**Hand-over note: driving simulator, customer visit**

The customer is a small workshop that builds simulators to order, one machine at a time, for arcades, shopping malls and private homes. They want a six-axis motion platform for one rider. The seat, steering wheel, pedals, shifter and three screens all ride on it. They expect to sell about 60 a year, each to a different owner, so tooling that only pays in the thousands is out. It is a middle-priced product: owners compare quotes, but they also pay for down time.

What they need:

- Rider up to 130 kg.
- Travel in all, each motion on its own: 350 mm fore and aft, 300 mm sideways, 200 mm up and down. Tilt 12° each way in roll and pitch, turn 15° each way.
- 400 mm/s and 4 m/s² vertically with the heaviest rider.
- Everything that moves stays within a marked 3 × 3 m area and under a 2.5 m ceiling.
- No more than 550 kg on the floor, rider included. Floors are concrete and may be drilled.
- One ordinary 230 V, 16 A socket. There is no other supply on site.
- Three 32-inch curved monitors with VESA 100 mounts, 5.5 kg each.
- Riders are rough: allow 500 N on the brake pedal and 200 N on the shift lever.
- Short and tall riders: 150 mm of adjustment between seat and pedals.
- Rider and attendant can each stop it. After a stop or a power cut it must hold its position with the rider aboard, and it must not restart by itself.
- 10,000 running hours, indoors, with greasing as the only routine care of the drives.
- A failed drive is changed on site without stripping the cockpit.

## Design

## What the ride asks of the drives

The loaded cradle weighs about 2.7 kN, of which the rider is 1.28 kN. Six legs lean 26° from upright, so an even share is 2,700 / 6 / 0.897 = 500 N. The load is not central. I estimate 700 N on the worst leg at rest and 1,000 N within the ride. At 4 m/s² upward that becomes 1,000 × 13.8 / 9.8 = 1,410 N, plus the motor's own inertia.

Roll sets the stroke. I allow 14° for the 12° asked. The outermost head joint lies 719 mm off the roll axis, rises 174 mm and stretches its leg by 153 mm.

## Hanging the rider between the legs

| Choice | Taken | Turned down | Why |
|---|---|---|---|
| Motion | six equal legs | stacked slides and gimbals | each stacked stage carries those above it; six equal legs also need one spare |
| Cradle | hung between the legs from three raised heads | floor on top of the legs | with the same legs that lifts everything by 490 mm: 2,078 + 490 = 2,568 mm at rest, over the ceiling |
| Motor | in line with the screw | beside the barrel, with a belt | the hung cradle leaves room for a 1,163 mm leg, so the belt buys nothing |
| Screw | ball screw 16 × 10 | trapezoidal screw | at a friction of 0.15 it is under 60 % efficient, and the same motor gives at most 900 N, less than the ride's 1,000 N |
| Leg ends | universal joints | ball joints | the strokes, in any mix, ask for up to 41° |

The base is a hexagon 1,600 mm wide with its lower joints at the three short sides. The electrical cabinet stands inside it.

## One leg, from floor to head

**Force.** A 2.4 N m servo motor gives 2.4 × 2π × 0.9 / 0.010 = 1,357 N rated. Its 7.2 N m peak gives about 4,000 N. At 3,000 rpm the leg moves at 500 mm/s.

**Load path.** Two 7201 angular contact bearings take the screw's thrust in a housing on the motor plate. Four 12 mm tie rods carry it past the motor to the end plate, so no leg force enters the motor. At 4,000 N the rod is most stressed at its lower thread relief, 25.8 over 22 mm: 28 MPa. The lower yoke's stem, 11.8 mm at its relief, sees 37 MPa in pull.

**Torque.** Three acetal keys on the piston run in grooves of the barrel and stop the rod from spinning. At rated torque, 2.4 N m / 30 mm = 80 N on about 250 mm² is 0.3 MPa. A keyed leg with a universal joint at each end cannot twist, and six of those would bind. A 3202 bearing in the end plate frees the twist, and a pin limits it to ±45°.

**Stroke.** The piston travels 380 mm from buffer to buffer, from -200 to +180 mm. Limit switches lie at -166 and +161 mm, outside the -158 to +153 mm that the ride uses.

**Brake.** 3.2 N m × 2π / 0.010 = 2,010 N, before friction helps.

**Joints.** Bought one-piece crosses run in sealed needle cups. The upper seats are set square to the legs as seen from outside, which centres the swing about one of the cross's two axes.

## Cradle and cockpit

A welded ring of 50 mm tube carries six arms up to the heads, each made of two 60 mm tubes side by side. The seat rails stand on two posts and two struts. The struts also hold the pedal tray's side walls, so brake force closes between pedals and seat within the cradle. The monitor beam bolts to two posts on the front heads.

## Materials and processes at 60 a year

| Pieces | Material | Process and what it asks |
|---|---|---|
| Base and cradle tubes | S235 | sawn, most of them mitred, jig-welded, powder coated; the steering wheel's post is bent; bolt holes get play for weld scatter |
| Joint, floor and mounting plates | S235 | laser-cut, tapped where needed |
| Cabinet walls and lid | DC01, 2 mm | laser-cut; walls folded, with pressed-in nuts |
| Hinge seats | C45 | milled |
| Yokes | C45 | turned, then milled |
| Rods | C45 tube | threaded, ground, hard chromed |
| Tie rods | stainless 303 | turned |
| End and motor plates | 6061-T6 | milled |
| Front caps, housings, pistons, stop plates | 6061-T6 | turned; registers and seats held to 0.03 mm |
| Barrels | 6063-T6 | extruded with grooves and slots, honed; 204 m a year |
| Keys, tip bushes | acetal | milled; turned |
| Buffers | polyurethane | cut from tube |

Motors, ball screws, bearings, crosses, drives, seat, belt, controls and monitors are bought.

## Power, stops and cables

Two three-axis drives share the socket. Lifting at 400 mm/s takes 2.7 kN × 0.4 / 0.9 = 1.2 kW. The drives' intake is limited to 2 × 6 A, and the whole machine stays under 14.3 A. Both stop buttons open a two-channel safety relay, which halts the drives, sets the brakes and closes again only by the attendant's reset button.

Each motor's two cables are clipped to the end plate and hang in a free loop beside the lower joint, so the joint's swing bends a long loop gently. One slit conduit takes the cradle's leads along the right front leg, with a bow on each side of the leg's clip.

## Assembly and service

Level and anchor the base, then fit the cabinet. Build the universal joints on the bench. Bolt each lower joint down, add the cage and then the cylinder. Lower the cradle onto six propped legs and bolt on the upper seats. Seat, controls and monitors follow.

A leg comes off by the eight M8 screws of its two hinge seats, once its cables are unplugged and unclipped, and on the right front leg the conduit too. The cradle must be propped first, since five legs do not hold it. Removing a breather plug gives a nozzle access to both grease points, each at its own leg position.

## Check against the brief

| Target | Verdict |
|---|---|
| 130 kg rider | met in the legs: an estimated 1,000 N on the worst leg in the ride, 1,357 N rated; the makers of the seat and its slides have yet to vouch for that weight |
| 350 / 300 / 200 mm | met: 430 / 370 / 250 mm |
| Roll, pitch 12°, turn 15° | met: 14°, 15°, 18°; mixed motions are scaled down together |
| 400 mm/s | met: 500 mm/s at the leg gives at least that vertically |
| 4 m/s² | to be tested: above rated force, so in bursts, but well under the 4,000 N peak |
| 3 × 3 m | met: 2.33 m wide at full sway, about 2.3 m deep at full surge with the conduit's bow |
| 2.5 m ceiling | met: at full heave the seat's top reaches 2,197 mm, and a head 1,000 mm above the cushion about 2,390 mm |
| 550 kg on the floor | to be weighed: I estimate 310 to 345 kg; with the rider, 440 to 475 kg, which leaves 75 kg for fence and steps; 12 m of steel fence at an estimated 10 kg/m would take 120 kg, so the fence must be of aluminium, and be weighed with the steps |
| 230 V, 16 A | met: 14.3 A at most |
| VESA 100 monitors | met: three plates drilled 100 × 100 mm; 5.5 kg × 13.8 m/s² at 80 mm bends each, 140 × 5 mm, with 10 MPa of S235's 235 MPa |
| 500 N on the brake | met in the frame: 10 MPa where the tray's walls meet the struts, 15 MPa in the struts, where S235 yields at 235 MPa; the bought pedal set's own strength is to be confirmed |
| 200 N on the lever | met in the frame for a single pull: 28 MPa in the shifter's strut, against the same 235 MPa; to and fro that is a range of 56 MPa, so the fatigue of the strut's weld to the post has to be worked out; the bought shifter's own strength is to be confirmed |
| 150 mm adjustment | met: 100 mm at the seat and 80 mm at the pedals |
| Holds after a stop | met by calculation: brake 2,010 N; the worst mix of strokes asks an estimated 1,700 N, so each machine is to be proved with ballast |
| Rider and attendant can each stop it | met: a button each, in series in both channels of the relay |
| No restart by itself | met: reset button only |
| 10,000 hours | to be tested: the screw's rated life is (8 kN / 1 kN)³ = 512 million turns, 5,120 km, against 3,600 km at an assumed mean of 100 mm/s; seals and keys have no such figure |
| Greasing as the only care | not shown: nut and keys have nipples and the joints are sealed, but the grease life of the screw's two open bearings has to be worked out; the cabinet's two filter mats need cleaning too, and the buyer is to be asked about that |
| Drive changed on site | met, with the cradle propped |
| Tooling, 60 a year | met: one extrusion profile, otherwise jigs |
| Middle price | not costed: parts and hours have to be priced before release |

One condition of use, and two hazards that stay open:

- The machine must be anchored before any ride. A stop from full speed lifts a foot with up to 2.3 kN.
- In the worst mix of strokes between the switches, only about 15 mm is left between the floor ring and a leg. If all six legs overran their switches together, it could touch a barrel before the buffers act. The first switch to trip therefore halts all six. That doesn't close the hazard: the ring must be set further in, or the buffers must act sooner.
- A leg that runs through its switch at full speed with its drive dead reaches a buffer. The estimate of 12 J and 5 kN is still to be tested; if the buffer gives by more than its 7 mm, it must be made thicker.

Two needs are missed, and no machine may be released before both are met. The model still lacks the fence, the steps and their switches:

- **Fence.** The 15 mm between the floor ring and a leg can crush a bystander's hand, and a marked line stops no child. A fence must stand outside the marked area, with a gate switch that stops the ride. Its height, its openings, its footing and its gate have to be worked out, and so has the way both new switches join the two channels of the safety relay.
- **Steps.** The cradle's floor is about 810 mm above the ground at mid-travel, and a stop can hold it as high as 810 + 125 = 935 mm, from where a rider could fall. Steps with handrails must reach in over the base to the cradle and serve up to that height, with a switch that bars the ride until they are outside the fence. It has to be worked out where they pass between the legs, how they meet a floor that has stopped at any height and tilt, and what keeps them from tipping.

design.py (build123d, millimetres) builds the pieces and their assembly, and ends with product, the parts list, where each made piece names the folder of its shop programs. Its other words: bodies: what moves as one, the first standing still; joins: how the copies of a body hold; joints: a tree, each at 0 in the pose drawn; stops: copies that meet at the end of a range; loops: pins that close a linkage; couples: gears, screws, belts and cables; cables: drawn only; order: each copy with the way it comes from, and how far; show: about six seconds of the product at work; carries: the load of its use; yearly: how many are made in a year; spec: the ratings, loads, sizes and flows of such a product; drives: what moves each axis; tools: tool points with their payload; unit: two parts of one bought reducer or screw; tolerances: datums, sizes and fits that matter, by piece. Part 1 of 5:

FILE: design.py
"""Six-axis motion simulator platform: a hexapod of six electric cylinders that carries a seat, its controls and three monitors."""
import math
from typing import NamedTuple

from build123d import *


def sin(angle):
    return math.sin(math.radians(angle))


def cos(angle):
    return math.cos(math.radians(angle))


def tan(angle):
    return math.tan(math.radians(angle))


def grid(x, y, x0=0, y0=0):
    """Four places at plus and minus x and y about (x0, y0)."""
    return [(x0 + x, y0 + y), (x0 - x, y0 + y), (x0 - x, y0 - y), (x0 + x, y0 - y)]


def both_sides(half):
    """An outline that is symmetric about x = 0, from its right half."""
    return [*half, *[(-x, y) for x, y in reversed(half) if x]]


def hexagon_apothems(long, short):
    """From the middle to the long and to the short sides of a three-cornered hexagon."""
    return (long + 2 * short) * tan(30) / 2, (2 * long + short) * tan(30) / 2


def half_chord(radius, apothem):
    """Half the length, at that radius, of a line that runs across a corner between two sides at that apothem."""
    return (apothem - radius * sin(30)) / cos(30)


class Cut(NamedTuple):
    """A length of square tube along x. A mitre leans its end over y, a bevel over z."""
    size: float
    length: float
    mitres: tuple = (0, 0)
    bevels: tuple = (0, 0)
    wall: float = 3
    corner: float = 7


class Clip(NamedTuple):
    """A rubber-lined P-clip: what it holds, the height of that axis, from there to its screw, the band's width, and the screw."""
    bore: float
    axis: float
    reach: float
    width: float
    thread: int


# ---------------------------------------------------------------- sizes: fasteners
PITCH = {3: 0.5, 4: 0.7, 5: 0.8, 6: 1, 8: 1.25, 10: 1.5, 12: 1.75}  # ISO metric coarse
CLEAR = {3: 3.4, 4: 4.5, 5: 5.5, 6: 6.6, 8: 9}
COUNTERBORE = {4: (8, 4.5), 6: (11, 6.5)}  # diameter, depth
CAP_HEAD = {3: (5.5, 2.5), 4: (7, 3), 5: (8.5, 4), 6: (10, 5), 8: (13, 6), 12: (18, 10)}  # ISO 4762: head, key
BUTTON_HEAD = {4: (7.6, 2.2, 2.5), 5: (9.5, 2.75, 3), 6: (10.5, 3.3, 4)}  # ISO 7380: head, height, key
SUNK_HEAD = {4: (8.96, 2.5), 5: (11.2, 3)}  # ISO 10642: head, key
CLINCH_HOLE = 5.4  # self-clinching nut M4
RIVET_NUT = {4: (6, 7, 10.5, 4.5), 6: (9, 10.2, 14.5, 6.5)}  # hole, countersink, length, thread
LEAD_IN, PRESS = 0.5, 0.03  # chamfer at the mouth of a fit; interference of a press fit
SHEET, PLATE, THICK_PLATE, HEAVY_PLATE = 3, 5, 10, 12

# ---------------------------------------------------------------- sizes: the hexapod
THIRDS = (0, 120, 240)
FOOT_CENTRE = Vector(515, -548, 140)  # the lower joint of the right rear leg
HEAD_CENTRE = Vector(62, -794, 1183)  # its upper joint
LEG_LENGTH = (HEAD_CENTRE - FOOT_CENTRE).length
STROKE = (-200, 180)  # from the length as drawn, buffer to buffer
SWITCH_STROKE = (-166, 161)  # the limit switches' middles: 8 beyond what the ride takes
PARKED = -155
PAYLOAD = 130

# ---------------------------------------------------------------- sizes: base
BASE_LONG, BASE_SHORT, BASE_TUBE = 1090, 510, 60
BASE_Z = 30  # underside, on levelling feet
BASE_TOP = BASE_Z + BASE_TUBE
BASE_LONG_R, BASE_SHORT_R = hexagon_apothems(BASE_LONG, BASE_SHORT)
BASE_INNER_R = BASE_SHORT_R - 1.5 * BASE_TUBE
BRACE_TUBE, BRACE_R = 30, 376
WELD_LAND = 8
BASE_LONG_CUT = Cut(BASE_TUBE, BASE_LONG - BASE_TUBE * tan(30), (30, -30))
BASE_SHORT_CUT = Cut(BASE_TUBE, BASE_SHORT - BASE_TUBE * tan(30), (30, -30))
BASE_INNER_CUT = Cut(BASE_TUBE, 2 * half_chord(BASE_INNER_R, BASE_LONG_R - BASE_TUBE), (-30, 30))
BASE_BRACE_CUT = Cut(BRACE_TUBE, 2 * half_chord(BRACE_R, BASE_LONG_R - BASE_TUBE), (-30, 30), corner=5)
FOOT_X, FOOT_THREAD, FOOT_HOLE, FOOT_PLATE = 135, 12, 14, (50, 8)  # their anchors stand clear of the legs' cable loops
PAD_W, PAD_END, PAD_Z = 60, 22, BASE_Z - HEAVY_PLATE
# Six floor anchors are supplied, and set before any ride: a stop from full speed lifts a foot with up to 2.3 kN.
# Each holds a welded pad between two nuts, so that it takes just that pull, and the pad bends with 45 MPa.
ANCHOR_AT, ANCHOR_D, ANCHOR_HOLE, ANCHOR_TOP = 50, 12, 16, 50
ANCHOR_WASHER, ANCHOR_NUT = (13, 24, 2.5), (18, 10.8)  # ISO 7089 and ISO 4032
TRAY_SCREW_X, TRAY_SCREW_HOLE, TRAY_EAR = 312, 8, 26  # outside the walls; the holes are wide, for the welded base's scatter

# ---------------------------------------------------------------- sizes: universal joints
CROSS_SPAN, CUP_D, CUP_L, CUP_FLOOR = 47, 18, 9.5, 3  # universal joint cross 18 x 47; each cup's floor holds a thrust disc
TRUNNION_D, CROSS_ARM_D, CROSS_HUB_D, CROSS_PLAY = 9, 10, 13.5, 0.02
YOKE_WIDTH, EAR_WIDTH, EAR_GAP, THROAT = 52, 24, 31, 28  # an ear grips 7.6 of its cup, and the needles' middle lies within it
CUP_SEAT = CUP_D - PRESS  # reamed
CUP_GROOVE, CUP_SLOT, CUP_CLIP_T = 19, 1.1, 1  # DIN 472 18 x 1
CUP_GROOVE_AT = CROSS_SPAN / 2 + CUP_CLIP_T - CUP_SLOT  # the circlips bear on the grooves' outer walls, and centre the cross
SEAT_HEIGHT, SEAT_FOOT, SEAT_WIDTH, SEAT_LENGTH, SEAT_CORNER = 40, 10, 72, 82, 8
SEAT_HOLES = grid(28, 33)  # a straight key passes beside the yoke

# ---------------------------------------------------------------- sizes: cylinder; a name that ends in _AT is a distance from the lower joint
CAGE, CAGE_CORNER, TIE_D, TIE_THREAD = 110, 8, 12, 16
TIE_HOLES = grid(45, 45)
END_PLATE_AT, END_PLATE_T = 44, 24
MOTOR_AT, MOTOR_PLATE_T = 280, 18
TIE_LENGTH = MOTOR_AT - END_PLATE_AT - END_PLATE_T
NOTCH_W, NOTCH_DEEP, NOTCH_R, NOTCH_SLOPE = 70, 13, 6.5, 20  # the motor's cables are clipped to its floor, which leads them away from the joint
POWER_CLIP, SIGNAL_CLIP = Clip(9, 6.8, 13, 12, 5), Clip(6, 5.3, 11.5, 12, 5)
CABLE_Y, NOTCH_CLIPS_AT, NOTCH_THREAD = 9, 16.5, 9.5  # each cable off the middle; the clips from the notch's upper edge
NOTCH_FLOOR = Plane(Pos(CAGE / 2 - NOTCH_DEEP, 0, END_PLATE_T) * Rot(Y=90 - NOTCH_SLOPE) * Pos(NOTCH_CLIPS_AT) * Rot(Z=-90))  # between the clips; the cables leave along y
NOTCH_HOLES = [(CABLE_Y + POWER_CLIP.reach, 0), (-CABLE_Y - SIGNAL_CLIP.reach, 0)]
SWIVEL = (15, 35, 15.9)  # bearing 3202: bore, outside, width
SWIVEL_SHOULDER = 30
CLIP_EDGE, CLIP_GROOVE, CLIP_SLOT, CLIP_T = 3, 37, 1.6, 1.5  # DIN 472 35 x 1.5
SHIM_BORE, SHIM_T = 25, 0.5  # DIN 988, picked at assembly to take up the swivel's end play
SWIVEL_AT = END_PLATE_AT + CLIP_EDGE + CLIP_T + SHIM_T
YOKE_BASE_D, YOKE_BASE_T, YOKE_BASE_BEVEL, YOKE_NECK_D, STEM_THREAD, STEM_L = 58, 13, 6, 20, 14, 8
SWIVEL_STOP, STOP_PIN_D, STOP_PIN_L, STOP_PIN_R, STOP_PIN_AT = 45, 6, 30, 27, 32  # a pin in the end plate meets a flat of the yoke, so that the cylinder can't spin
YOKE_FLAT = STOP_PIN_R * cos(SWIVEL_STOP) - STOP_PIN_D / 2
FINE, RELIEF, RELIEF_DEEP = 1.5, 3, 1.1  # pitch of the fine threads, and their run-outs
MOTOR, MOTOR_FLANGE_T, MOTOR_PILOT, MOTOR_PILOT_H = 80, 10, 70, 3  # 80 mm servo flange: pilot 70, bolt circle 90, shaft 19
MOTOR_HOLES = grid(45 * cos(45), 45 * cos(45))
MOTOR_BODY, MOTOR_BRAKE, MOTOR_ENCODER, SHAFT_D, SHAFT_L = 125, 50, 30, 19, 35
ROTOR_D, ROTOR_ENDS = 42, 22
KEYS = {19: (6, 20, 3.5, 2.8), 10: (3, 10, 1.8, 1.4)}  # DIN 6885 A by shaft: width, length, depth in the shaft and in the hub
MOTOR_KEY_Z, SCREW_KEY_Z = 24, -37.5
PLUG_X, SOCKET, SOCKET_DEEP = 49, 16, 6
POWER_SOCKET, SIGNAL_SOCKET = (-CABLE_Y, -158), (CABLE_Y, -192)  # y and z of their mouths
POWER_PLUG_L, SIGNAL_PLUG_L = 30, 18
COUPLING_D, COUPLING_CORE, JAW_L, JAW_ANGLE, MOTOR_HUB_L, SCREW_HUB_L = 40, 22, 13, 34, 22, 16
CLAMP_SCREW_X, CLAMP_SCREW_SEAT = 14.5, 6  # M6 in each hub: off the axis, and from the slit to its head, which sweeps 46
COUPLING_ROOM, PILOT_DEEP = 48, 3.5
BARREL, BARREL_CORNER, BARREL_BORE, BARREL_TOP = 70, 8, 58, 865
BARREL_HOLES, BARREL_THREAD = grid(25, 25), 22
SLOT_X, SLOT, SLOT_WIDE, SLOT_LIP = 15, 5, 6.5, 1.5  # T-slots for the limit switches: mouth and depth, width under the lips
FLUTE_W, FLUTE_DEEP = 6, 1  # two run along each of two more sides
GROOVE_W, GROOVE_R, GUIDE_TURNS = 8.3, 32, (-90, 0, 90)  # the piston's three keys run here, in grease
HOUSING_FLANGE_D, HOUSING_FLANGE_T, HOUSING_SUNK, REGISTER_PLAY = 62, 3.4, 3, 0.06
HOUSING_AT = MOTOR_AT + MOTOR_PLATE_T - HOUSING_SUNK
BARREL_AT = HOUSING_AT + HOUSING_FLANGE_T
BARREL_LENGTH = BARREL_TOP - BARREL_AT
BARREL_HEAD_DEEP = 10  # the barrel's screws lie under the motor's pilot
THRUST = (12, 32, 10)  # bearing 7201
SCREW_AT, THRUST_SHOULDER, SHOULDER_T, CLAMP_GAP = 375, 27, 5, 0.6
THRUST_AT = SCREW_AT - 2 * THRUST[2]
HOUSING_L = SCREW_AT - CLAMP_GAP - HOUSING_AT
KEY_HOLE_D, KEY_HOLE_AT, HUB_TURN = 9, MOTOR_AT + SHAFT_L + JAW_L + SCREW_HUB_L / 2, 60  # in line with the clamp screw of the screw's hub
RETAINER_D, RETAINER_T, RETAINER_THREAD = 57, 5, 13
RETAINER_HOLES = grid(22 * cos(45), 22 * cos(45))
BUFFER_D, BUFFER_BORE, BUFFER_T = 55, 35, 12  # each is met on its whole face, and may give by 7
STOP_PLATE_BORE, STOP_PLATE_T = 20, 5  # under the ball nut; it carries the lower buffer
SCREW_D, LEAD, SCREW_THREAD_L = 16, 10, 470  # ball screw 1610
JOURNAL_L, JOURNAL_THREAD, DRIVE_D, DRIVE_L, TIP_D, TIP_L, TIP_BUSH_L, TIP_GROOVE = 30, 8, 10, 15, 10, 11, 8, 9.6
NUT_D, NUT_L, NUT_FLANGE_D, NUT_FLANGE_T, NUT_FLAT, NUT_THREAD = 28, 37, 48, 10, 40, 12  # DIN 69051 form B
NUT_HOLES = grid(19 * cos(45), 19 * cos(45))
LOCK_NUT_L = 8
PISTON_D, PISTON_L, PISTON_WAY, ROD_SOCKET = 56.5, 61, 22.5, 20
PISTON_AT = SCREW_AT + RETAINER_T + BUFFER_T + STOP_PLATE_T + NUT_FLANGE_T - STROKE[0]
STOP_PLATE_AT = PISTON_AT - NUT_FLANGE_T - STOP_PLATE_T
RING_Z, RING_W, RING_GROOVE = 2, 10, BARREL_BORE - REGISTER_PLAY - 3
GUIDE_W, GUIDE_L, GUIDE_H, GUIDE_FLOOR, GUIDE_Z = 8, 38, 7.5, 24, 40  # 255 mm2 of flank in all: 0.3 MPa at the rated torque
MAGNET_W, MAGNET_T, MAGNET_GROOVE, MAGNET_Z, SWITCH_L = 5, 4, 48, 16.5, 28
VENT_D, VENT_Z = 2, 39.5  # it airs the hollow rod
NIPPLE, NIPPLE_HOLE = 6, 12  # one in the ball nut's own grease port, and one sunk in the piston for the keys
GREASE_WAY, GREASE_OFF, GALLERY_D = 3, 10, 32  # a gallery round the ball nut feeds a hole in each key, off its middle
GREASE_Z = GUIDE_Z - GREASE_OFF
BREATHER, BREATHER_L = 8, 5  # with this plug out, a pointed nozzle reaches the keys' nipple with the leg parked, and the nut's 35 further out
SWITCH_CABLE_HOLES, SWITCH_CABLE_HOLE = [(-SLOT_X, 46), (SLOT_X, 46)], 6
ROD_D, ROD_PLAY, ROD_BORE, ROD_THREAD, ROD_THREAD_L = 30, 0.08, 22, 28, ROD_SOCKET + 1  # the chrome takes half of the play, and brings the rod to f7
FLANGE_D, FLANGE_T, YOKE_THREAD, YOKE_NUT_H, YOKE_GRIP = 68, 10, 24, 12, 24
ROD_AT = PISTON_AT + PISTON_L - ROD_SOCKET
ROD_LENGTH = LEG_LENGTH - THROAT - FLANGE_T - RELIEF - YOKE_NUT_H - ROD_AT
CAP_W, CAP_CORNER, CAP_T, NOSE_D, NOSE_L, CAP_WAY = 76, 11, 13, 48, 22, 30.6
SPIGOT_L = BARREL_TOP - (PISTON_AT + PISTON_L + STROKE[1] + BUFFER_T)  # the piston meets the buffer at full stroke
BUSH_D, BUSH_L, SEAL_D, SEAL_H = 34, 30, 40, 7

# ---------------------------------------------------------------- sizes: cradle
FLOOR_LONG, FLOOR_SHORT, FLOOR_TUBE, FLOOR_Z = 725, 222, 50, 760
FLOOR_TOP = FLOOR_Z + FLOOR_TUBE
FLOOR_LONG_R, FLOOR_SHORT_R = hexagon_apothems(FLOOR_LONG, FLOOR_SHORT)
FLOOR_BRACE_R, PLATE_END_R, FLOOR_LAND = 325, 436, 5
FLOOR_LONG_CUT = Cut(FLOOR_TUBE, FLOOR_LONG - FLOOR_TUBE * tan(30), (30, -30))
FLOOR_SHORT_CUT = Cut(FLOOR_TUBE, FLOOR_SHORT - FLOOR_TUBE * tan(30), (30, -30))
FLOOR_BRACE_CUT = Cut(FLOOR_TUBE, 2 * half_chord(FLOOR_BRACE_R, FLOOR_LONG_R - FLOOR_TUBE), (-30, 30))
HEAD_TUBE, HEAD_FACE, HEAD_R, HEAD_Z = 60, 240, 838, 1250
HEAD_CUT = Cut(HEAD_TUBE, HEAD_FACE + HEAD_TUBE * tan(30), (-30, 30))
HEAD_CAP, FACE_PLATE_HALF, FACE_PLATE_TOP = (66, 57), 116, 1306
WEDGE = math.degrees(math.atan2(FOOT_CENTRE.X - HEAD_CENTRE.X, HEAD_CENTRE.Z - FOOT_CENTRE.Z))  # square to the legs, seen from outside
WEDGE_APEX = HEAD_CENTRE.Z + SEAT_HEIGHT / cos(WEDGE) - HEAD_CENTRE.X * tan(WEDGE)
WEDGE_END = (HEAD_Z - WEDGE_APEX - THICK_PLATE * cos(WEDGE)) / sin(WEDGE)
WEDGE_W = 80
ARM_X, ARM_LEAN, ARM_NOTCH_R = 65, 30, 6.5
ARM_CUT = Cut(50, 552)
ARM_FOOT, ARM_TOP = Vector(0, -FLOOR_SHORT_R, FLOOR_TOP), Vector(0, 2 * HEAD_TUBE - HEAD_R, HEAD_Z)  # the edges that its notches take
ARM_WAY, ARM_INWARD = Vector(0, -sin(ARM_LEAN), cos(ARM_LEAN)), Vector(0, cos(ARM_LEAN), sin(ARM_LEAN))
ARM_NOTCH = ((ARM_FOOT - ARM_TOP).dot(ARM_WAY) / 2, (ARM_FOOT - ARM_TOP).dot(ARM_INWARD) / 2)
HOLE_D, HOLE_PITCH = 52, 68  # the perforated plates
FLOOR_PLATE_HALF, FLOOR_PLATE_FRONT, FLOOR_HOLES_Y = 256, -77, -113
PEDAL_TRAY_W, PEDAL_TRAY_Z, PEDAL_HOLES_Y = 440, FLOOR_TOP - 11, 52
PEDAL_TRAY_BEND, PEDAL_TRAY_NOSE = 55, (165, 160)  # its floor narrows and ends, so that no mix of strokes brings it to a leg
PEDAL_DECK_Y, PEDAL_DECK_Z, GUARD_TOP, GUARD_KNEE, GUARD_REAR = (260, 585), 900, 1035, 525, 305  # a heel plate between walls that keep the feet in
PEDALS_Y, PEDAL_STEP, PEDAL_X, PEDAL_PIVOT, PEDAL_TRAVEL = 430, 40, 110, (-30, 40), 15  # the set bolts on here, a step nearer or a step further
PEDAL_SCREWS = grid(165, 100)
DECK = FLOOR_TOP + PLATE
FRAME_TUBE, FRAME_X, FRAME_Z, FRAME_POST_Y, STRUT_Y, STRUT_LEAN = 40, 220, 1098, -235, 268, 50
RAIL_Y, RAIL_TOP = (-480, -30), FRAME_Z + FRAME_TUBE
FRAME_POST_CUT = Cut(FRAME_TUBE, FRAME_Z - DECK, corner=5)
STRUT_CUT = Cut(FRAME_TUBE, (FRAME_Z - DECK) / cos(STRUT_LEAN), (-STRUT_LEAN, -STRUT_LEAN), corner=5)
RAIL_CUT = Cut(FRAME_TUBE, RAIL_Y[1] - RAIL_Y[0], corner=5)
BAR_W, BAR_L, BAR_Y = 60, 460, (-400, -90)
BAR_TOP = RAIL_TOP + HEAVY_PLATE
SLIDE_X, SLIDE_W, SLIDE_H, SLIDE_Y, SEAT_BOLT_Y = 140, 40, 25, (-460, -55), (-430, -160)
SLIDE_FLOOR, SLIDE_WALL, SLIDE_PLAY, SEAT_TRAVEL, RUNNER_T = 10, 3, 0.1, 100, 5
RELEASE_D, RELEASE_REACH, RELEASE_Z = 8, 50, 15.5
SLIDE_STOP, SLIDE_STOP_Y = 10, -280  # a lug in the channel's floor, between two in the runner
SEAT_Z = BAR_TOP + SLIDE_H
POST_D, POST_WALL, POST_BEND, POST_LEAN, POST_AT = 45, 5, 90, 24, (-272.5, 180)  # it stands on the middle of the floor brace
POST_WEB = [(185, 0), (290, 0), (290, 20), (205, 128), (110, 128), (110, 100)]  # y and height of the plate that ties its foot to the seat strut
POST_RUNS = [(148, 0), (326, -POST_LEAN), (275, 0), (165, 71), (340, 90)]  # length and angle from upright, corner to corner
POST_CORNERS = [tuple(sum(run * part(angle) for run, angle in POST_RUNS[:k]) for part in (sin, cos)) for k in range(len(POST_RUNS) + 1)]
WHEEL_DECK_Z = DECK + POST_CORNERS[-1][1] + POST_D / 2
WHEEL_DECK, WHEEL_SCREWS, RIDER_STOP = (-85, 150, 100), grid(50, 65), (115, -65)
WHEEL_D, WHEEL_GRIP, WHEEL_TILT, WHEEL_HUB = 280, 30, 15, (0, -110, 62)
SHIFTER_STRUT_X, SHIFTER_LEAN, SHIFTER_AT, SHIFTER_Z, SHIFTER_DECK = -305, 45, (-322, 0), 1230, 132
SHIFTER_FOOT = (SHIFTER_STRUT_X, POST_AT[1], DECK + POST_RUNS[0][0] + (POST_AT[0] - SHIFTER_STRUT_X) / tan(POST_LEAN))  # on the post's axis
SHIFTER_STRUT_CUT = Cut(BRACE_TUBE, (SHIFTER_Z - SHIFTER_FOOT[2]) / cos(SHIFTER_LEAN), (0, -SHIFTER_LEAN), corner=5)
SHIFTER_COPE = Plane((-SHIFTER_STRUT_CUT.length / 2, 0, 0), z_dir=(cos(POST_LEAN) * cos(SHIFTER_LEAN), cos(POST_LEAN) * sin(SHIFTER_LEAN), sin(POST_LEAN)))  # z along the post
SHIFTER_SCREWS, SHIFTER_PIVOT = grid(48, 40), 38

# ---------------------------------------------------------------- sizes: seat
BACK_ROWS = [  # height over its underside, half width, y of the back, thickness, how far the wings reach forward
    (0, 176, -562, 120, 40), (70, 183, -580, 120, 70), (150, 186, -595, 115, 95), (235, 188, -608, 110, 100), (315, 194, -620, 105, 88),
    (368, 210, -628, 102, 75), (418, 236, -635, 100, 70), (474, 254, -643, 98, 68), (532, 258, -650, 95, 66), (590, 248, -657, 95, 58),
    (646, 226, -663, 95, 42), (684, 193, -667, 97, 28), (722, 171, -670, 100, 18), (778, 159, -674, 102, 14), (838, 146, -676, 95, 10),
    (870, 125, -672, 80, 7), (892, 86, -663, 56, 4), (903, 36, -650, 28, 2)]
SHELL_ROWS = [  # the hard back: height, half width, how far it stands out
    (35, 160, 5), (100, 170, 12), (175, 174, 14), (260, 177, 14), (345, 183, 14), (410, 192, 14), (428, 195, 26), (462, 199, 35), (510, 201, 39), (560, 197, 34),
    (594, 188, 25), (612, 180, 13), (658, 155, 10), (702, 116, 10), (737, 68, 10), (754, 22, 7)]
CUSHION_ROWS = [  # y, half width, height in the middle, height of the bolsters
    (-520, 168, 80, 95), (-420, 186, 84, 125), (-300, 192, 90, 140), (-190, 195, 100, 138), (-100, 193, 108, 126), (-45, 184, 100, 108), (-20, 165, 70, 74)]
HARNESS_SLOT, HARNESS_SLOT_AT, HARNESS_SLOT_LEAN, BEZEL = (74, 24), (97, 660), 34, 9
SEAT_KNOB = (-440, 245, 60, 245)  # y, height, diameter, reach
SEAT_COVER = (70, 150, 232)  # over the backrest's hinge, under the knob: width, height of its foot, reach
SHELL_CREASES = (410, 612)  # below and above the shell's shoulder roll
BELT_W, BELT_T, BELT_Y, BELT_LEAN = 48, 2, -455, 50  # anchored behind the hips: it pulls at 60 degrees, or at 41 with the seat forward
BELT_LUG_W, BELT_BOLT, BELT_BOLT_Z, BELT_LUG_X, BELT_TAB_T = 40, 12, 22, FRAME_X - 2, 4
BELT_BUSH_D, BELT_BUSH_BORE, BELT_BUSH_FLANGE, BELT_EYE = 16.9, 12.5, (28, 3), 17.2  # the bolt clamps the bush
WAVE_WASHER = (17.2, 24, 0.25, 0.9)  # bore, outside, sheet and fitted height; it is 1.7 high when free
BELT_BUSH_L = BELT_TAB_T + WAVE_WASHER[3]
BELT_WAY = [(BELT_LUG_X, 45), (BELT_LUG_X, 60), (210, 262), (188, 290), (150, 286), (95, 245), (0, 235)]  # its lower face, from the bolts, as it lies on the cushion

# ---------------------------------------------------------------- sizes: monitors
MONITOR_W, MONITOR_H, MONITOR_R, MONITOR_T, MONITOR_BACK, BEZEL_W, CHIN = 702, 424, 1800, 16, 80, 6, 18
MONITOR_Y, MONITOR_Z, MONITOR_PITCH, MONITOR_TURN = 665, 1766, 710, 29
MONITOR_APOTHEM = MONITOR_PITCH / 2 / tan(MONITOR_TURN / 2)
VESA = grid(50, 50)  # VESA 100, M4
VESA_W, VESA_TOP = 140, 70
BEAM_TUBE, BEAM_Z, MAST_X, BEAM_END, CRANK_Z = 50, 1612, 160, 230, 1277
BEAM_BACK = MONITOR_BACK + PLATE + BEAM_TUBE / 2
BEAM_HALF = (MONITOR_APOTHEM + BEAM_BACK) * tan(MONITOR_TURN / 2)
MID_BEAM_CUT = Cut(BEAM_TUBE, 2 * BEAM_HALF, (-MONITOR_TURN / 2, MONITOR_TURN / 2), wall=2, corner=5)
SIDE_BEAM_CUT = Cut(BEAM_TUBE, BEAM_HALF + BEAM_END, (-MONITOR_TURN / 2, 0), wall=2, corner=5)
MAST_CAP, MAST_SCREW_X, BEAM_HOLE, SLEEVE_D, SLEEVE_PLAY = (120, 60), 44, 11, 16, 0.25
MAST_SCREWS = [(-MAST_SCREW_X, 0), (MAST_SCREW_X, 0)]
MAST_CUT = Cut(BEAM_TUBE, BEAM_Z - THICK_PLATE - CRANK_Z, (45, 0))
MONITORS = [Pos(0, MONITOR_Y - MONITOR_APOTHEM) * Rot(Z=turn) * Pos(0, MONITOR_APOTHEM) for turn in (0, -MONITOR_TURN, MONITOR_TURN)]
CRANK_SKEW = 60 - MONITOR_TURN
CRANK_L = ((MONITORS[1] * Pos(MAST_X, BEAM_BACK)).position.dot(Vector(cos(30), sin(30))) - HEAD_R - PLATE) / cos(CRANK_SKEW)
RIGHT_CRANK_CUT = Cut(BEAM_TUBE, CRANK_L, (CRANK_SKEW, 0), (0, -45))
LEFT_CRANK_CUT = Cut(BEAM_TUBE, CRANK_L, (-CRANK_SKEW, 0), (0, -45))

# ---------------------------------------------------------------- sizes: cabinet
CABINET_R, WALL_T, WALL_BEND, WALL_H, FACET_RISE, FACET_LEAN, TOP_FLANGE = 433, 2, 2, 191, 98, 42, 32
TRAY_T, TRAY_R = 4, 437
TRAY_TOP = BASE_TOP + TRAY_T
LID_Z, LID_R = TRAY_TOP + WALL_H + FACET_RISE, CABINET_R - FACET_RISE * tan(FACET_LEAN)
LID_SCREW_X, LID_SCREW_R = 110, 324
COVER, COVER_Z, COVER_LAP = (212, 128), 88, 18
AIR_Z, AIR_D, GRILLE, GRILLE_T, FAN, FAN_T = 105, 114, 128, 6, 120, 25
FAN_HOLES = grid(52.5, 52.5, 0, AIR_Z)  # 120 mm fan
AIR_SLOT, AIR_PITCH = 5, 10
GLANDS, GLAND_HOLE = [(-80, 45), (-10, 45)], 20.2  # mains and stop station, M20
CONDUIT_ENTRY, CONDUIT_GLAND, CONDUIT_HOLE = (70, 60), 40, 40.5  # the leads' plugs pass its hole
ISOLATOR, ISOLATOR_HOLE, ISOLATOR_SCREW = (-80, 110), 10, 18
STOP_HOLE, STATION, STATION_BUTTONS = 22.3, (68, 106, 53), (-22, 30)  # 22 mm buttons; the attendant's box with stop and reset
GROMMET_AT, GROMMET_HOLE, GROMMET_BORE = (185, -305), 25, 19
# What stands on the tray: length, width, height, and its places. Every screw lies under the top opening
DRIVE, DRIVES = (250, 130, 120), [Pos(200, 0) * Rot(Z=90), Pos(-200, 0) * Rot(Z=-90)]
COMPUTER, COMPUTER_AT = (220, 160, 70), Pos(0, 220)
CONTROLLER, CONTROLLER_AT = (160, 100, 40), Pos(0, -160)
FILTER, FILTER_AT = (100, 50, 40), Pos(-165, 215) * Rot(Z=-90)
RESISTOR, RESISTORS = (140, 40, 20), [Pos(x, 0) * Rot(Z=90) for x in (300, -300)]
SUPPLY, SUPPLY_AT = (215, 115, 30), Pos(0, 65)
BOARD, BOARD_AT, BOARD_SCREWS, STANDOFF_H = (110, 64, 1.6), Pos(0, -50), grid(50, 27), 10
BOARD_INLET, BOARD_GROUPS, BOARD_PLUG_Y = (-48, 0), (29, -7), 24  # its connectors: 24 V; for each drive, signals in and coils out
DIN_L, DIN_AT, DIN_SCREWS = 230, Pos(0, -290), [(-105, 0), (105, 0)]  # EN 60715 rail 35 x 7.5
DIN_UNITS = {"Breaker": (-70, 36, 75), "Contactor": (-25, 45, 88), "Safety relay": (15, 22.5, 110), "Terminal row": (62, 60, 48)}  # x, width, height
LUG, LUG_T = 16, 3
JUNCTION_BOX, JUNCTION_SCREWS = (160, 80, 56), [(-88, 0), (88, 0)]
TRAY_EARTH, BEAM_EARTH, LID_EARTH, EARTH_LUG_T, EARTH_LUG_L = (-220, 190), (-140, 5), (110, -240), 0.8, 18  # bare of paint
STUD_L, STUD_FLANGE_T, TOOTHED_T = 10, 1, 0.5  # ISO 13918 PT M4
TIE_W, TIE_T = 4.8, 1.3  # cable ties
CONDUIT_CLIP, CLIP_TAB = Clip(28, 17, 26, 15, 6), 2  # for the slit corrugated conduit to the cradle
CONDUIT_D, CLIP_AXIS, CLIP_SCREW, CLIP_W, _ = CONDUIT_CLIP
BASE_CLIP, POST_CLIP, PLATE_CLIP_THREAD = (CONDUIT_ENTRY[0] - CLIP_SCREW, BASE_SHORT_R - BASE_TUBE), (14, CRANK_Z + 110), 12  # the clips' screws


# ---------------------------------------------------------------- where the legs stand
class Leg(NamedTuple):
    foot: Vector
    head: Vector
    frame: Plane  # z along the leg, x level, y toward the side that it leans to
    inward: int  # the sign of x that faces the middle
    foot_seat: Plane
    head_seat: Plane
    head_pin: Vector  # the axis of the rod yoke's ears


def lay_leg(turn, side):
    foot, head = (Vector(side * p.X, p.Y, p.Z).rotate(Axis.Z, turn) for p in (FOOT_CENTRE, HEAD_CENTRE))
    way = (head - foot).normalized()
    frame = Plane(foot, x_dir=way.cross(Vector(0, 0, 1)).normalized(), z_dir=way)
    down, radial = (v.rotate(Axis.Z, turn) for v in (Vector(side * sin(WEDGE), 0, -cos(WEDGE)), Vector(0, 1, 0)))
    return Leg(foot, head, frame, 1 if frame.x_dir.dot(foot) < 0 else -1, Plane(foot, x_dir=frame.x_dir, z_dir=(0, 0, 1)), Plane(head, x_dir=radial, z_dir=down), radial.cross(way).normalized())


LEGS = [lay_leg(turn, side) for turn in THIRDS for side in (1, -1)]
JOINT_PLATE_AT = Rot(Z=60) * Pos(0, 0, BASE_TOP)
WEDGE_PLANES = [Plane((0, HEAD_CENTRE.Y, WEDGE_APEX), x_dir=(cos(WEDGE), 0, sin(WEDGE)), z_dir=(-sin(WEDGE), 0, cos(WEDGE))),
                Plane((0, HEAD_CENTRE.Y, WEDGE_APEX), x_dir=(-cos(WEDGE), 0, sin(WEDGE)), z_dir=(-sin(WEDGE), 0, -cos(WEDGE))).offset(-THICK_PLATE)]


def seen_from(origin, places, points):
    """Points of each of these places, as x and y of the origin."""
    return [tuple((origin.inverse() * place * Pos(*p)).position)[:2] for place in places for p in points]


def lugs(size):
    """The screws in the lugs at both ends of a bought case."""
    x = (size[0] + LUG) / 2
    return grid(x, size[1] / 2 - 15) if size[1] > 60 else [(x, 0), (-x, 0)]


JOINT_PLATE_HOLES = seen_from(JOINT_PLATE_AT, [LEGS[0].foot_seat.location, LEGS[3].foot_seat.location], SEAT_HOLES)
JOINT_PLATE_CLIP = (-BASE_CLIP[0], -BASE_CLIP[1])
WEDGE_HOLES = seen_from(WEDGE_PLANES[0].location, [LEGS[0].head_seat.location * Pos(Z=-SEAT_HEIGHT)], SEAT_HOLES)
CASES = [(DRIVE, DRIVES), (COMPUTER, [COMPUTER_AT]), (CONTROLLER, [CONTROLLER_AT]), (SUPPLY, [SUPPLY_AT]), (FILTER, [FILTER_AT]), (RESISTOR, RESISTORS)]
TRAY_TAPPED = [p for size, places in CASES for p in seen_from(Pos(), places, lugs(size))] + seen_from(Pos(), [DIN_AT], DIN_SCREWS)
TRAY_STANDOFFS = seen_from(Pos(), [BOARD_AT], BOARD_SCREWS)
TRAY_SCREWS = seen_from(Pos(), [Rot(Z=60 + turn) for turn in THIRDS], [(-TRAY_SCREW_X, -BRACE_R), (TRAY_SCREW_X, -BRACE_R)])
TRAY_GROMMETS = seen_from(Pos(), [Rot(Z=turn) for turn in THIRDS], [GROMMET_AT, (-GROMMET_AT[0], GROMMET_AT[1])])
LID_SCREWS = seen_from(Pos(), [Rot(Z=60 * k) for k in range(6)], [(-LID_SCREW_X, -LID_SCREW_R), (LID_SCREW_X, -LID_SCREW_R)])
COVER_SCREWS = grid((COVER[0] - COVER_LAP) / 2, (COVER[1] - COVER_LAP) / 2)


# ---------------------------------------------------------------- features, each added to the part that is being built
def holes(points, d, z0, z1, plane=Plane.XY):
    with Locations(*[plane.location * Pos(x, y, (z0 + z1) / 2) for x, y in points]):
        Cylinder(d / 2, abs(z1 - z0), mode=Mode.SUBTRACT)


def blind_threads(points, thread, z, depth, plane=Plane.XY):
    """Tapped from the face at z, downward if depth is negative; the core hole goes three pitches further."""
    holes(points, thread, z, z + depth, plane)
    holes(points, thread - PITCH[thread], z, z + depth + math.copysign(3 * PITCH[thread], depth), plane)


def counterbores(points, thread, z_head, z_other, deep=None):
    holes(points, CLEAR[thread], z_head, z_other)
    holes(points, COUNTERBORE[thread][0], z_head, z_head + math.copysign(deep or COUNTERBORE[thread][1], z_other - z_head))


def countersinks(points, thread, thickness):
    """Through a plate, for heads that lie flush in its top."""
    with Locations(*[(x, y, thickness) for x, y in points]):
        CounterSinkHole(CLEAR[thread] / 2, SUNK_HEAD[thread][0] / 2, counter_sink_angle=90)


def rivet_nut_holes(points, thread, face, wall):
    """Countersunk in the face, so that the nuts lie flush."""
    hole, mouth, _, _ = RIVET_NUT[thread]
    holes(points, hole, 0, -wall, face)
    with Locations(*[face.location * Pos(x, y, (hole - mouth) / 4) for x, y in points]):
        Cone(hole / 2, mouth / 2, (mouth - hole) / 2, mode=Mode.SUBTRACT)


def disc(d, z0, z1, at=(0, 0), mode=Mode.ADD):
    with Locations((*at, (z0 + z1) / 2)):
        Cylinder(d / 2, abs(z1 - z0), mode=mode)


def slab(length, width, z0, z1, corner=0, at=(0, 0), mode=Mode.ADD):
    with BuildSketch(Plane.XY.offset(z0)) as outline:
        with Locations(at):
            RectangleRounded(length, width, corner) if corner else Rectangle(length, width)
    extrude(outline.sketch, z1 - z0, mode=mode)


def flat(points, thickness, corner=0, plane=Plane.XY, mode=Mode.ADD):
    with BuildSketch(plane) as outline:
        Polygon(*points, align=None)
        if corner:
            fillet(outline.vertices(), corner)
    extrude(outline.sketch, thickness, dir=plane.z_dir, mode=mode)


def turned(profile, mode=Mode.ADD):
    """A body of revolution about z from (diameter, z) points."""
    with BuildSketch(Plane.XZ) as section:
        Polygon(*[(d / 2, z) for d, z in profile], align=None)
    revolve(section.sketch, Axis.Z, mode=mode)


def solid(outside):
    return [(0, outside[0][1]), *outside, (0, outside[-1][1])]


def hexagon(flats, z0, z1):
    with BuildSketch(Plane.XY.offset(z0)) as outline:
        RegularPolygon(flats / 2, 6, major_radius=False)
    extrude(outline.sketch, z1 - z0)


def sawn(cut):
    with BuildSketch(Plane.YZ) as section:
        RectangleRounded(cut.size, cut.size, cut.corner)
        RectangleRounded(cut.size - 2 * cut.wall, cut.size - 2 * cut.wall, cut.corner - cut.wall, mode=Mode.SUBTRACT)
    extrude(section.sketch, cut.length / 2 + 2 * cut.size, both=True)
    for end, mitre, bevel, keep in zip((-1, 1), cut.mitres, cut.bevels, (Keep.TOP, Keep.BOTTOM)):
        split(bisect_by=Plane((end * cut.length / 2, 0, 0), z_dir=(1, -tan(mitre), -tan(bevel))), keep=keep)


def folded(strips, thickness, radius):
    """Sheet that is folded upward about lines along x. A strip: its flat length, its half widths at both ends, the bend after it."""
    place = Location()
    for length, half, end_half, angle in strips:
        flat(both_sides([(half, 0), (end_half, length)]), thickness, plane=Plane(place))
        if angle:
            with BuildSketch(Plane(place * Pos(0, length, thickness / 2) * Rot(X=90))) as edge:
                Rectangle(2 * end_half, thickness)
            pivot = place * Pos(0, length, thickness + radius)
            revolve(edge.sketch, Axis(pivot.position, (1, 0, 0)), angle)
            place = pivot * Rot(X=angle) * Pos(Z=-thickness - radius)


def staggered(y, step, counts):
    """Rows of round holes, each shifted by half a pitch."""
    return [((k - (count - 1) / 2) * HOLE_PITCH, y + step * row) for row, count in enumerate(counts) for k in range(count)]


# ---------------------------------------------------------------- base: welded tube, powder coated after welding
def make_base_long_tube():
    with BuildPart() as tube:
        sawn(BASE_LONG_CUT)
    return tube.part


def make_base_short_tube():
    with BuildPart() as tube:
        sawn(BASE_SHORT_CUT)
    return tube.part


def make_base_inner_tube():
    with BuildPart() as tube:
        sawn(BASE_INNER_CUT)
        holes([(-FOOT_X, 0), (FOOT_X, 0)], FOOT_HOLE, -BASE_TUBE, 0)  # for the studs of the feet
    return tube.part


def make_base_brace():
    with BuildPart() as tube:
        sawn(BASE_BRACE_CUT)
        rivet_nut_holes([(-TRAY_SCREW_X, 0), (TRAY_SCREW_X, 0)], 6, Plane.XY.offset(BRACE_TUBE / 2), BASE_BRACE_CUT.wall)  # for the cabinet
    return tube.part


def make_joint_plate():
    radii = (BASE_SHORT_R - WELD_LAND, BASE_SHORT_R - 2 * BASE_TUBE + WELD_LAND)
    with BuildPart() as plate:
        flat(both_sides([(half_chord(r, BASE_LONG_R - WELD_LAND), -r) for r in radii]), THICK_PLATE, corner=6)
        holes(JOINT_PLATE_HOLES, 8, 0, THICK_PLATE)
        holes([JOINT_PLATE_CLIP], 6, 0, THICK_PLATE)  # for the conduit's clip on the front one
    return plate.part


def make_foot_pad():
    with BuildPart() as pad:
        slab(PAD_W, ANCHOR_AT + 2 * PAD_END, 0, HEAVY_PLATE, corner=6, at=(0, ANCHOR_AT / 2))
        holes([(0, 0)], FOOT_THREAD, 0, HEAVY_PLATE)
        holes([(0, ANCHOR_AT)], ANCHOR_HOLE, 0, HEAVY_PLATE)
    return pad.part


# ---------------------------------------------------------------- cabinet
def wall_strips():
    """Upright wall, leaning facet and top flange; the edges follow the hexagon's corners, where neighbours are welded."""
    angles = (FACET_LEAN, 90 - FACET_LEAN)
    back = [(WALL_BEND + WALL_T) * tan(angle / 2) for angle in angles]
    inner = (CABINET_R - WALL_T - WALL_BEND * (1 - cos(FACET_LEAN)), LID_R - back[1], LID_R - TOP_FLANGE)
    low, high, top = (r * tan(30) - 0.05 for r in inner)
    return [(WALL_H - back[0], low, low, angles[0]), (FACET_RISE / cos(FACET_LEAN) - sum(back), low, high, angles[1]), (TOP_FLANGE - back[1], high, top, 0)]


def plain_wall():
    """x across, y up, z into the cabinet."""
    folded(wall_strips(), WALL_T, WALL_BEND)
    top = Plane((0, WALL_H + FACET_RISE, CABINET_R - LID_SCREW_R), x_dir=(1, 0, 0), z_dir=(0, 1, 0))
    holes([(-LID_SCREW_X, 0), (LID_SCREW_X, 0)], CLINCH_HOLE, -WALL_T, 0, top)


def make_rear_wall():
    with BuildPart() as wall:
        plain_wall()
        slab(COVER[0] - 2 * COVER_LAP, COVER[1] - 2 * COVER_LAP, 0, WALL_T, corner=6, at=(0, COVER_Z), mode=Mode.SUBTRACT)  # the breaker is reached here
        holes([(x, y + COVER_Z) for x, y in COVER_SCREWS], CLINCH_HOLE, 0, WALL_T)
    return wall.part


def make_inlet_wall():
    with BuildPart() as wall:
        plain_wall()
        holes([(0, AIR_Z)], AIR_D, 0, WALL_T)
        holes(FAN_HOLES, CLINCH_HOLE, 0, WALL_T)
    return wall.part


def make_fan_wall():
    with BuildPart() as wall:
        plain_wall()
        with BuildSketch():
            for k in range(-5, 6):
                with Locations((0, AIR_Z + k * AIR_PITCH)):
                    SlotOverall(2 * math.sqrt((AIR_D / 2) ** 2 - (k * AIR_PITCH) ** 2), AIR_SLOT)
        extrude(amount=WALL_T, mode=Mode.SUBTRACT)
        holes(FAN_HOLES, CLEAR[4], 0, WALL_T)
    return wall.part


def make_front_wall():
    with BuildPart() as wall:
        plain_wall()
        holes(GLANDS, GLAND_HOLE, 0, WALL_T)
        holes([CONDUIT_ENTRY], CONDUIT_HOLE, 0, WALL_T)
        holes([ISOLATOR], ISOLATOR_HOLE, 0, WALL_T)
        holes(grid(ISOLATOR_SCREW, ISOLATOR_SCREW, *ISOLATOR), CLEAR[4], 0, WALL_T)
    return wall.part


def make_cabinet_tray():
    with BuildPart() as tray:
        with BuildSketch() as outline:
            RegularPolygon(TRAY_R, 6, major_radius=False)
            with PolarLocations(BRACE_R, 3, start_angle=90):  # six ears lie on the base's braces
                SlotCenterToCenter(2 * TRAY_SCREW_X, TRAY_EAR, rotation=90)
            fillet(outline.vertices().filter_by(lambda v: abs(Vector(v).length - TRAY_R / cos(30)) < 0.01), 4)
        extrude(amount=TRAY_T)
        for points, d in ((TRAY_TAPPED, 4), (TRAY_STANDOFFS, 3), (TRAY_SCREWS, TRAY_SCREW_HOLE), (TRAY_GROMMETS, GROMMET_HOLE)):
            holes(points, d, 0, TRAY_T)
    return tray.part


def make_cabinet_lid():
    with BuildPart() as lid:
        hexagon(2 * LID_R, 0, WALL_T)
        fillet(lid.edges().filter_by(Axis.Z), 4)
        holes(LID_SCREWS, CLEAR[5], 0, WALL_T)  # wide, for the welded walls' scatter
    return lid.part


def make_service_cover():
    with BuildPart() as cover:
        slab(*COVER, 0, WALL_T, corner=2)
        holes(COVER_SCREWS, CLEAR[4], 0, WALL_T)
    return cover.part


# ---------------------------------------------------------------- universal joints: each piece about the joint's centre, its pin along x
def ears(floor):
    with BuildSketch(Plane.YZ) as side:
        Circle(EAR_WIDTH / 2)
        Rectangle(EAR_WIDTH, floor, align=(Align.CENTER, Align.MAX))
        Circle(CUP_SEAT / 2, mode=Mode.SUBTRACT)  # seats of the needle cups
    extrude(side.sketch, YOKE_WIDTH / 2, both=True)
    slab(EAR_GAP, 2 * EAR_WIDTH, -floor, EAR_WIDTH, mode=Mode.SUBTRACT)
    for side in (-1, 1):
        with Locations(Pos(side * (YOKE_WIDTH - LEAD_IN) / 2) * Rot(Y=90 * side)):
            Cone(CUP_SEAT / 2, CUP_D / 2 + LEAD_IN, LEAD_IN, mode=Mode.SUBTRACT)
        holes([(0, 0)], CUP_GROOVE, side * CUP_GROOVE_AT, side * (CUP_GROOVE_AT + CUP_SLOT), Plane.YZ)


def make_hinge_seat():
    with BuildPart() as seat:
        ears(SEAT_HEIGHT - SEAT_FOOT)
        slab(SEAT_WIDTH, SEAT_LENGTH, -SEAT_HEIGHT, SEAT_FOOT - SEAT_HEIGHT, corner=SEAT_CORNER)
        holes(SEAT_HOLES, CLEAR[8], -SEAT_HEIGHT, 0)
    return seat.part


def threaded_end(d, shoulder, end):
    """A fine thread that runs from a relief at the shoulder down to its chamfered end."""
    core = d - 2 * RELIEF_DEEP
    return [(core, end), (d, end + RELIEF_DEEP), (d, shoulder - RELIEF), (core, shoulder - RELIEF), (core, shoulder)]


SWIVEL_END = SWIVEL_AT + SWIVEL[2]
CYLINDER_YOKE_PROFILE = [
    *threaded_end(STEM_THREAD, RELIEF - SWIVEL_END, -SWIVEL_END - STEM_L), (SWIVEL[0] - 2 * LEAD_IN, RELIEF - SWIVEL_END), (SWIVEL[0], RELIEF - SWIVEL_END + LEAD_IN),
    (SWIVEL[0], -SWIVEL_AT), (YOKE_NECK_D, -SWIVEL_AT), (YOKE_NECK_D, -THROAT - YOKE_BASE_T),
    (YOKE_BASE_D - 2 * YOKE_BASE_BEVEL, -THROAT - YOKE_BASE_T), (YOKE_BASE_D, YOKE_BASE_BEVEL - THROAT - YOKE_BASE_T), (YOKE_BASE_D, -THROAT)]
ROD_SHOULDER, YOKE_THREAD_L = -THROAT - FLANGE_T, RELIEF + YOKE_NUT_H + YOKE_GRIP
ROD_YOKE_PROFILE = [  # it is turned to suit its seat on the head, and locked there by its nut
    *threaded_end(YOKE_THREAD, ROD_SHOULDER, ROD_SHOULDER - YOKE_THREAD_L), (FLANGE_D - 2, ROD_SHOULDER), (FLANGE_D, ROD_SHOULDER + 1), (FLANGE_D, -THROAT)]


def make_cylinder_yoke():
    with BuildPart() as yoke:
        ears(THROAT)
        turned(solid(CYLINDER_YOKE_PROFILE))
        slab(2 * YOKE_BASE_D, 2 * YOKE_FLAT, -SWIVEL_END - STEM_L, EAR_WIDTH, mode=Mode.INTERSECT)  # flats for the swivel's stop pin
    return yoke.part


def make_rod_yoke():
    with BuildPart() as yoke:
        ears(THROAT)
        turned(solid(ROD_YOKE_PROFILE))
    return yoke.part


# ---------------------------------------------------------------- cylinder
def chamfered(d, z0, z1, edge=LEAD_IN):
    return [(d - 2 * edge, z0), (d, z0 + edge), (d, z1 - edge), (d - 2 * edge, z1)]


def rounded_flat(corners, thickness, mode=Mode.ADD, plane=Plane.XY):
    """An outline of (x, y, radius) corners."""
    with BuildSketch(plane) as outline:
        Polygon(*[c[:2] for c in corners], align=None)
        for x, y, radius in corners:
            if radius:
                fillet(outline.vertices().sort_by_distance((x, y, 0))[0], radius)
    extrude(outline.sketch, thickness, dir=plane.z_dir, mode=mode)

def make_end_plate():
    floor = SWIVEL_END - END_PLATE_AT
    with BuildPart() as plate:
        slab(CAGE, CAGE, 0, END_PLATE_T, corner=CAGE_CORNER)
        with BuildSketch(Plane(NOTCH_FLOOR.location * Rot(X=90))):
            RectangleRounded(NOTCH_W, NOTCH_W / 2, NOTCH_R, align=(Align.CENTER, Align.MIN))
        extrude(amount=END_PLATE_T, both=True, mode=Mode.SUBTRACT)
        blind_threads(NOTCH_HOLES, 5, 0, -NOTCH_THREAD, NOTCH_FLOOR)
        holes([(-STOP_PIN_R, 0)], STOP_PIN_D - PRESS, 0, END_PLATE_T)  # reamed
        turned(solid([(SWIVEL[1] + 2 * LEAD_IN, 0), (SWIVEL[1], LEAD_IN), (SWIVEL[1], floor), (SWIVEL_SHOULDER, floor), (SWIVEL_SHOULDER, END_PLATE_T)]), Mode.SUBTRACT)  # H7
        disc(CLIP_GROOVE, CLIP_EDGE, CLIP_EDGE + CLIP_SLOT, mode=Mode.SUBTRACT)
        counterbores(TIE_HOLES, 6, 0, END_PLATE_T)
    return plate.part


def make_motor_plate():
    with BuildPart() as plate:
        slab(CAGE, CAGE, 0, MOTOR_PLATE_T, corner=CAGE_CORNER)
        disc(COUPLING_ROOM, 0, MOTOR_PLATE_T, mode=Mode.SUBTRACT)
        turned(solid([(MOTOR_PILOT + 2 * LEAD_IN, 0), (MOTOR_PILOT, LEAD_IN), (MOTOR_PILOT, PILOT_DEEP)]), Mode.SUBTRACT)  # the motor's pilot, H7
        turned(solid([(HOUSING_FLANGE_D, MOTOR_PLATE_T - HOUSING_SUNK), (HOUSING_FLANGE_D, MOTOR_PLATE_T - LEAD_IN), (HOUSING_FLANGE_D + 2 * LEAD_IN, MOTOR_PLATE_T)]), Mode.SUBTRACT)
        counterbores(BARREL_HOLES, 6, 0, MOTOR_PLATE_T, BARREL_HEAD_DEEP)
        counterbores(TIE_HOLES, 6, MOTOR_PLATE_T, 0)
        holes(MOTOR_HOLES, 5, 0, MOTOR_PLATE_T)
        holes(SWITCH_CABLE_HOLES, SWITCH_CABLE_HOLE, 0, MOTOR_PLATE_T)
        for d, deep in ((6, PLATE_CLIP_THREAD), (6 - PITCH[6], PLATE_CLIP_THREAD + 3 * PITCH[6])):  # for the conduit's clip on leg 3
            holes([(0, MOTOR_PLATE_T / 2)], d, -CAGE / 2, deep - CAGE / 2, Plane.YZ)
    return plate.part


def make_tie_rod():
    with BuildPart() as rod:
        turned(solid(chamfered(TIE_D, 0, TIE_LENGTH)))
        blind_threads([(0, 0)], 6, 0, TIE_THREAD)
        blind_threads([(0, 0)], 6, TIE_LENGTH, -TIE_THREAD)
    return rod.part


REGISTER_D, COLLAR_D, THRUST_Z = BARREL_BORE - REGISTER_PLAY, HOUSING_FLANGE_D - REGISTER_PLAY, THRUST_AT - HOUSING_AT  # both registers at the small end of f7
HOUSING_OUTSIDE = [(COLLAR_D - 2 * LEAD_IN, 0), (COLLAR_D, LEAD_IN), (COLLAR_D, HOUSING_FLANGE_T), (REGISTER_D, HOUSING_FLANGE_T), (REGISTER_D, HOUSING_L - 1), (REGISTER_D - 2, HOUSING_L)]
HOUSING_INSIDE = [(COUPLING_ROOM, 0), (COUPLING_ROOM, THRUST_Z - SHOULDER_T), (THRUST_SHOULDER, THRUST_Z - SHOULDER_T), (THRUST_SHOULDER, THRUST_Z), (THRUST[1], THRUST_Z), (THRUST[1], HOUSING_L - LEAD_IN), (THRUST[1] + 2 * LEAD_IN, HOUSING_L)]

KEY_HOLE = Plane(Rot(Z=HUB_TURN) * Pos(-CLAMP_SCREW_X, 0, KEY_HOLE_AT - HOUSING_AT) * Rot(X=-90))  # z points out, along the clamp screw


def make_bearing_housing():
    with BuildPart() as housing:
        turned([*HOUSING_OUTSIDE, *reversed(HOUSING_INSIDE)])
        blind_threads(RETAINER_HOLES, 4, HOUSING_L, -RETAINER_THREAD)
        holes([(0, 0)], KEY_HOLE_D, 0, BARREL_BORE, KEY_HOLE)
    return housing.part


def make_bearing_retainer():
    with BuildPart() as retainer:
        turned([(THRUST_SHOULDER, 0), *chamfered(RETAINER_D, 0, RETAINER_T), (THRUST_SHOULDER, RETAINER_T)])
        countersinks(RETAINER_HOLES, 4, RETAINER_T)
    return retainer.part


def make_stop_plate():
    with BuildPart() as plate:
        turned([(STOP_PLATE_BORE, 0), *chamfered(PISTON_D, 0, STOP_PLATE_T), (STOP_PLATE_BORE, STOP_PLATE_T)])
        countersinks(NUT_HOLES, 5, STOP_PLATE_T)
    return plate.part


def make_buffer():
    with BuildPart() as buffer:
        disc(BUFFER_D, 0, BUFFER_T)
        holes([(0, 0)], BUFFER_BORE, 0, BUFFER_T)
    return buffer.part


def barrel_outline():
    # The two T-slots lie in the side that the leg leans to
    half = BARREL / 2
    flank = [(SLOT / 2, half), (SLOT / 2, half - SLOT_LIP), (SLOT_WIDE / 2, half - SLOT_LIP), (SLOT_WIDE / 2, half - SLOT)]
    flute = [(FLUTE_W / 2, half), (FLUTE_W / 2 - FLUTE_DEEP, half - FLUTE_DEEP)]
    outline = []
    for turn, groove, radius in ((0, flank, 0.3), (90, flute, 1), (180, flute, 1), (270, [], 0)):
        side = [(half, half, BARREL_CORNER), *[(at + x, y, radius) for at in (SLOT_X, -SLOT_X) for x, y in both_sides(groove)]]
        outline += [(x * cos(turn) - y * sin(turn), x * sin(turn) + y * cos(turn), r) for x, y, r in side]
    return outline


BREATHER_Z = PISTON_AT + PARKED + GREASE_Z - BARREL_AT
BARREL_INSIDE = [(BARREL_BORE + 2 * LEAD_IN, 0), (BARREL_BORE, LEAD_IN), (BARREL_BORE, BARREL_LENGTH - LEAD_IN), (BARREL_BORE + 2 * LEAD_IN, BARREL_LENGTH)]  # honed H8


def make_barrel():
    with BuildPart() as barrel:
        rounded_flat(barrel_outline(), BARREL_LENGTH)
        turned(solid(BARREL_INSIDE), Mode.SUBTRACT)
        with BuildSketch():
            with Locations(*[Rot(Z=turn) * Pos(0, -GROOVE_R / 2) for turn in GUIDE_TURNS]):
                RectangleRounded(GROOVE_W, GROOVE_R, 0.5)
        extrude(amount=BARREL_LENGTH, mode=Mode.SUBTRACT)
        blind_threads(BARREL_HOLES, 6, 0, BARREL_THREAD)
        blind_threads(BARREL_HOLES, 6, BARREL_LENGTH, -BARREL_THREAD)
        holes([(0, BREATHER_Z)], BREATHER, 0, -BARREL, Plane.XZ)
    return barrel.part


NUT_TOP, SOCKET_FLOOR = NUT_L + 1, PISTON_L - ROD_SOCKET
PISTON_INSIDE = [(NUT_D + 2 * LEAD_IN, 0), (NUT_D, LEAD_IN), (NUT_D, NUT_TOP), (PISTON_WAY, NUT_TOP), (PISTON_WAY, SOCKET_FLOOR),
                 (ROD_THREAD + 0.5, SOCKET_FLOOR), (ROD_THREAD + 0.5, SOCKET_FLOOR + RELIEF), (ROD_THREAD, SOCKET_FLOOR + RELIEF), (ROD_THREAD, PISTON_L - LEAD_IN), (ROD_THREAD + 2 * LEAD_IN, PISTON_L)]
KEY_SEATS = [Plane(Rot(Z=turn) * Pos(0, -GUIDE_FLOOR, GUIDE_Z) * Rot(X=90) * Rot(Z=90)) for turn in GUIDE_TURNS]  # their floors; x along the leg


def make_piston():
    with BuildPart() as piston:
        turned([*chamfered(PISTON_D, 0, PISTON_L), *reversed(PISTON_INSIDE)])
        turned(grid(PISTON_D / 2, RING_W / 2, RING_GROOVE + PISTON_D / 2, RING_Z + RING_W / 2), Mode.SUBTRACT)  # for the wear ring
        turned(grid(PISTON_D / 2, MAGNET_W / 2, MAGNET_GROOVE + PISTON_D / 2, MAGNET_Z), Mode.SUBTRACT)  # for the magnet
        disc(GALLERY_D, GREASE_Z - GREASE_WAY / 2, GREASE_Z + GREASE_WAY / 2, mode=Mode.SUBTRACT)
        blind_threads(NUT_HOLES, 5, 0, NUT_THREAD)
        for seat in KEY_SEATS:
            with BuildSketch(seat):
                SlotOverall(GUIDE_L, GUIDE_W)
            extrude(amount=GUIDE_H, mode=Mode.SUBTRACT)
            holes([(-GREASE_OFF, 0)], GREASE_WAY, -GUIDE_FLOOR, 0, seat)
        holes([(0, VENT_Z)], VENT_D, 0, -PISTON_D, Plane.XZ)
        for d, floor in ((NIPPLE, 0), (NIPPLE_HOLE, GUIDE_FLOOR)):
            holes([(0, GREASE_Z)], d, -floor, -PISTON_D, Plane.XZ)
    return piston.part


def make_guide_key():
    with BuildPart() as key:
        with BuildSketch():
            SlotOverall(GUIDE_L - 0.05, GUIDE_W - 0.05)
        extrude(amount=GUIDE_H)
        holes([(-GREASE_OFF, 0), (GREASE_OFF, 0)], GREASE_WAY, 0, GUIDE_H)  # it fits either way round
    return key.part


TIP_BUSH_D, TIP_BUSH_BORE = ROD_BORE - 0.4, TIP_D + 0.1


def make_tip_bush():
    with BuildPart() as bush:
        turned([(TIP_BUSH_BORE, 0), *chamfered(TIP_BUSH_D, 0, TIP_BUSH_L), (TIP_BUSH_BORE, TIP_BUSH_L)])
    return bush.part
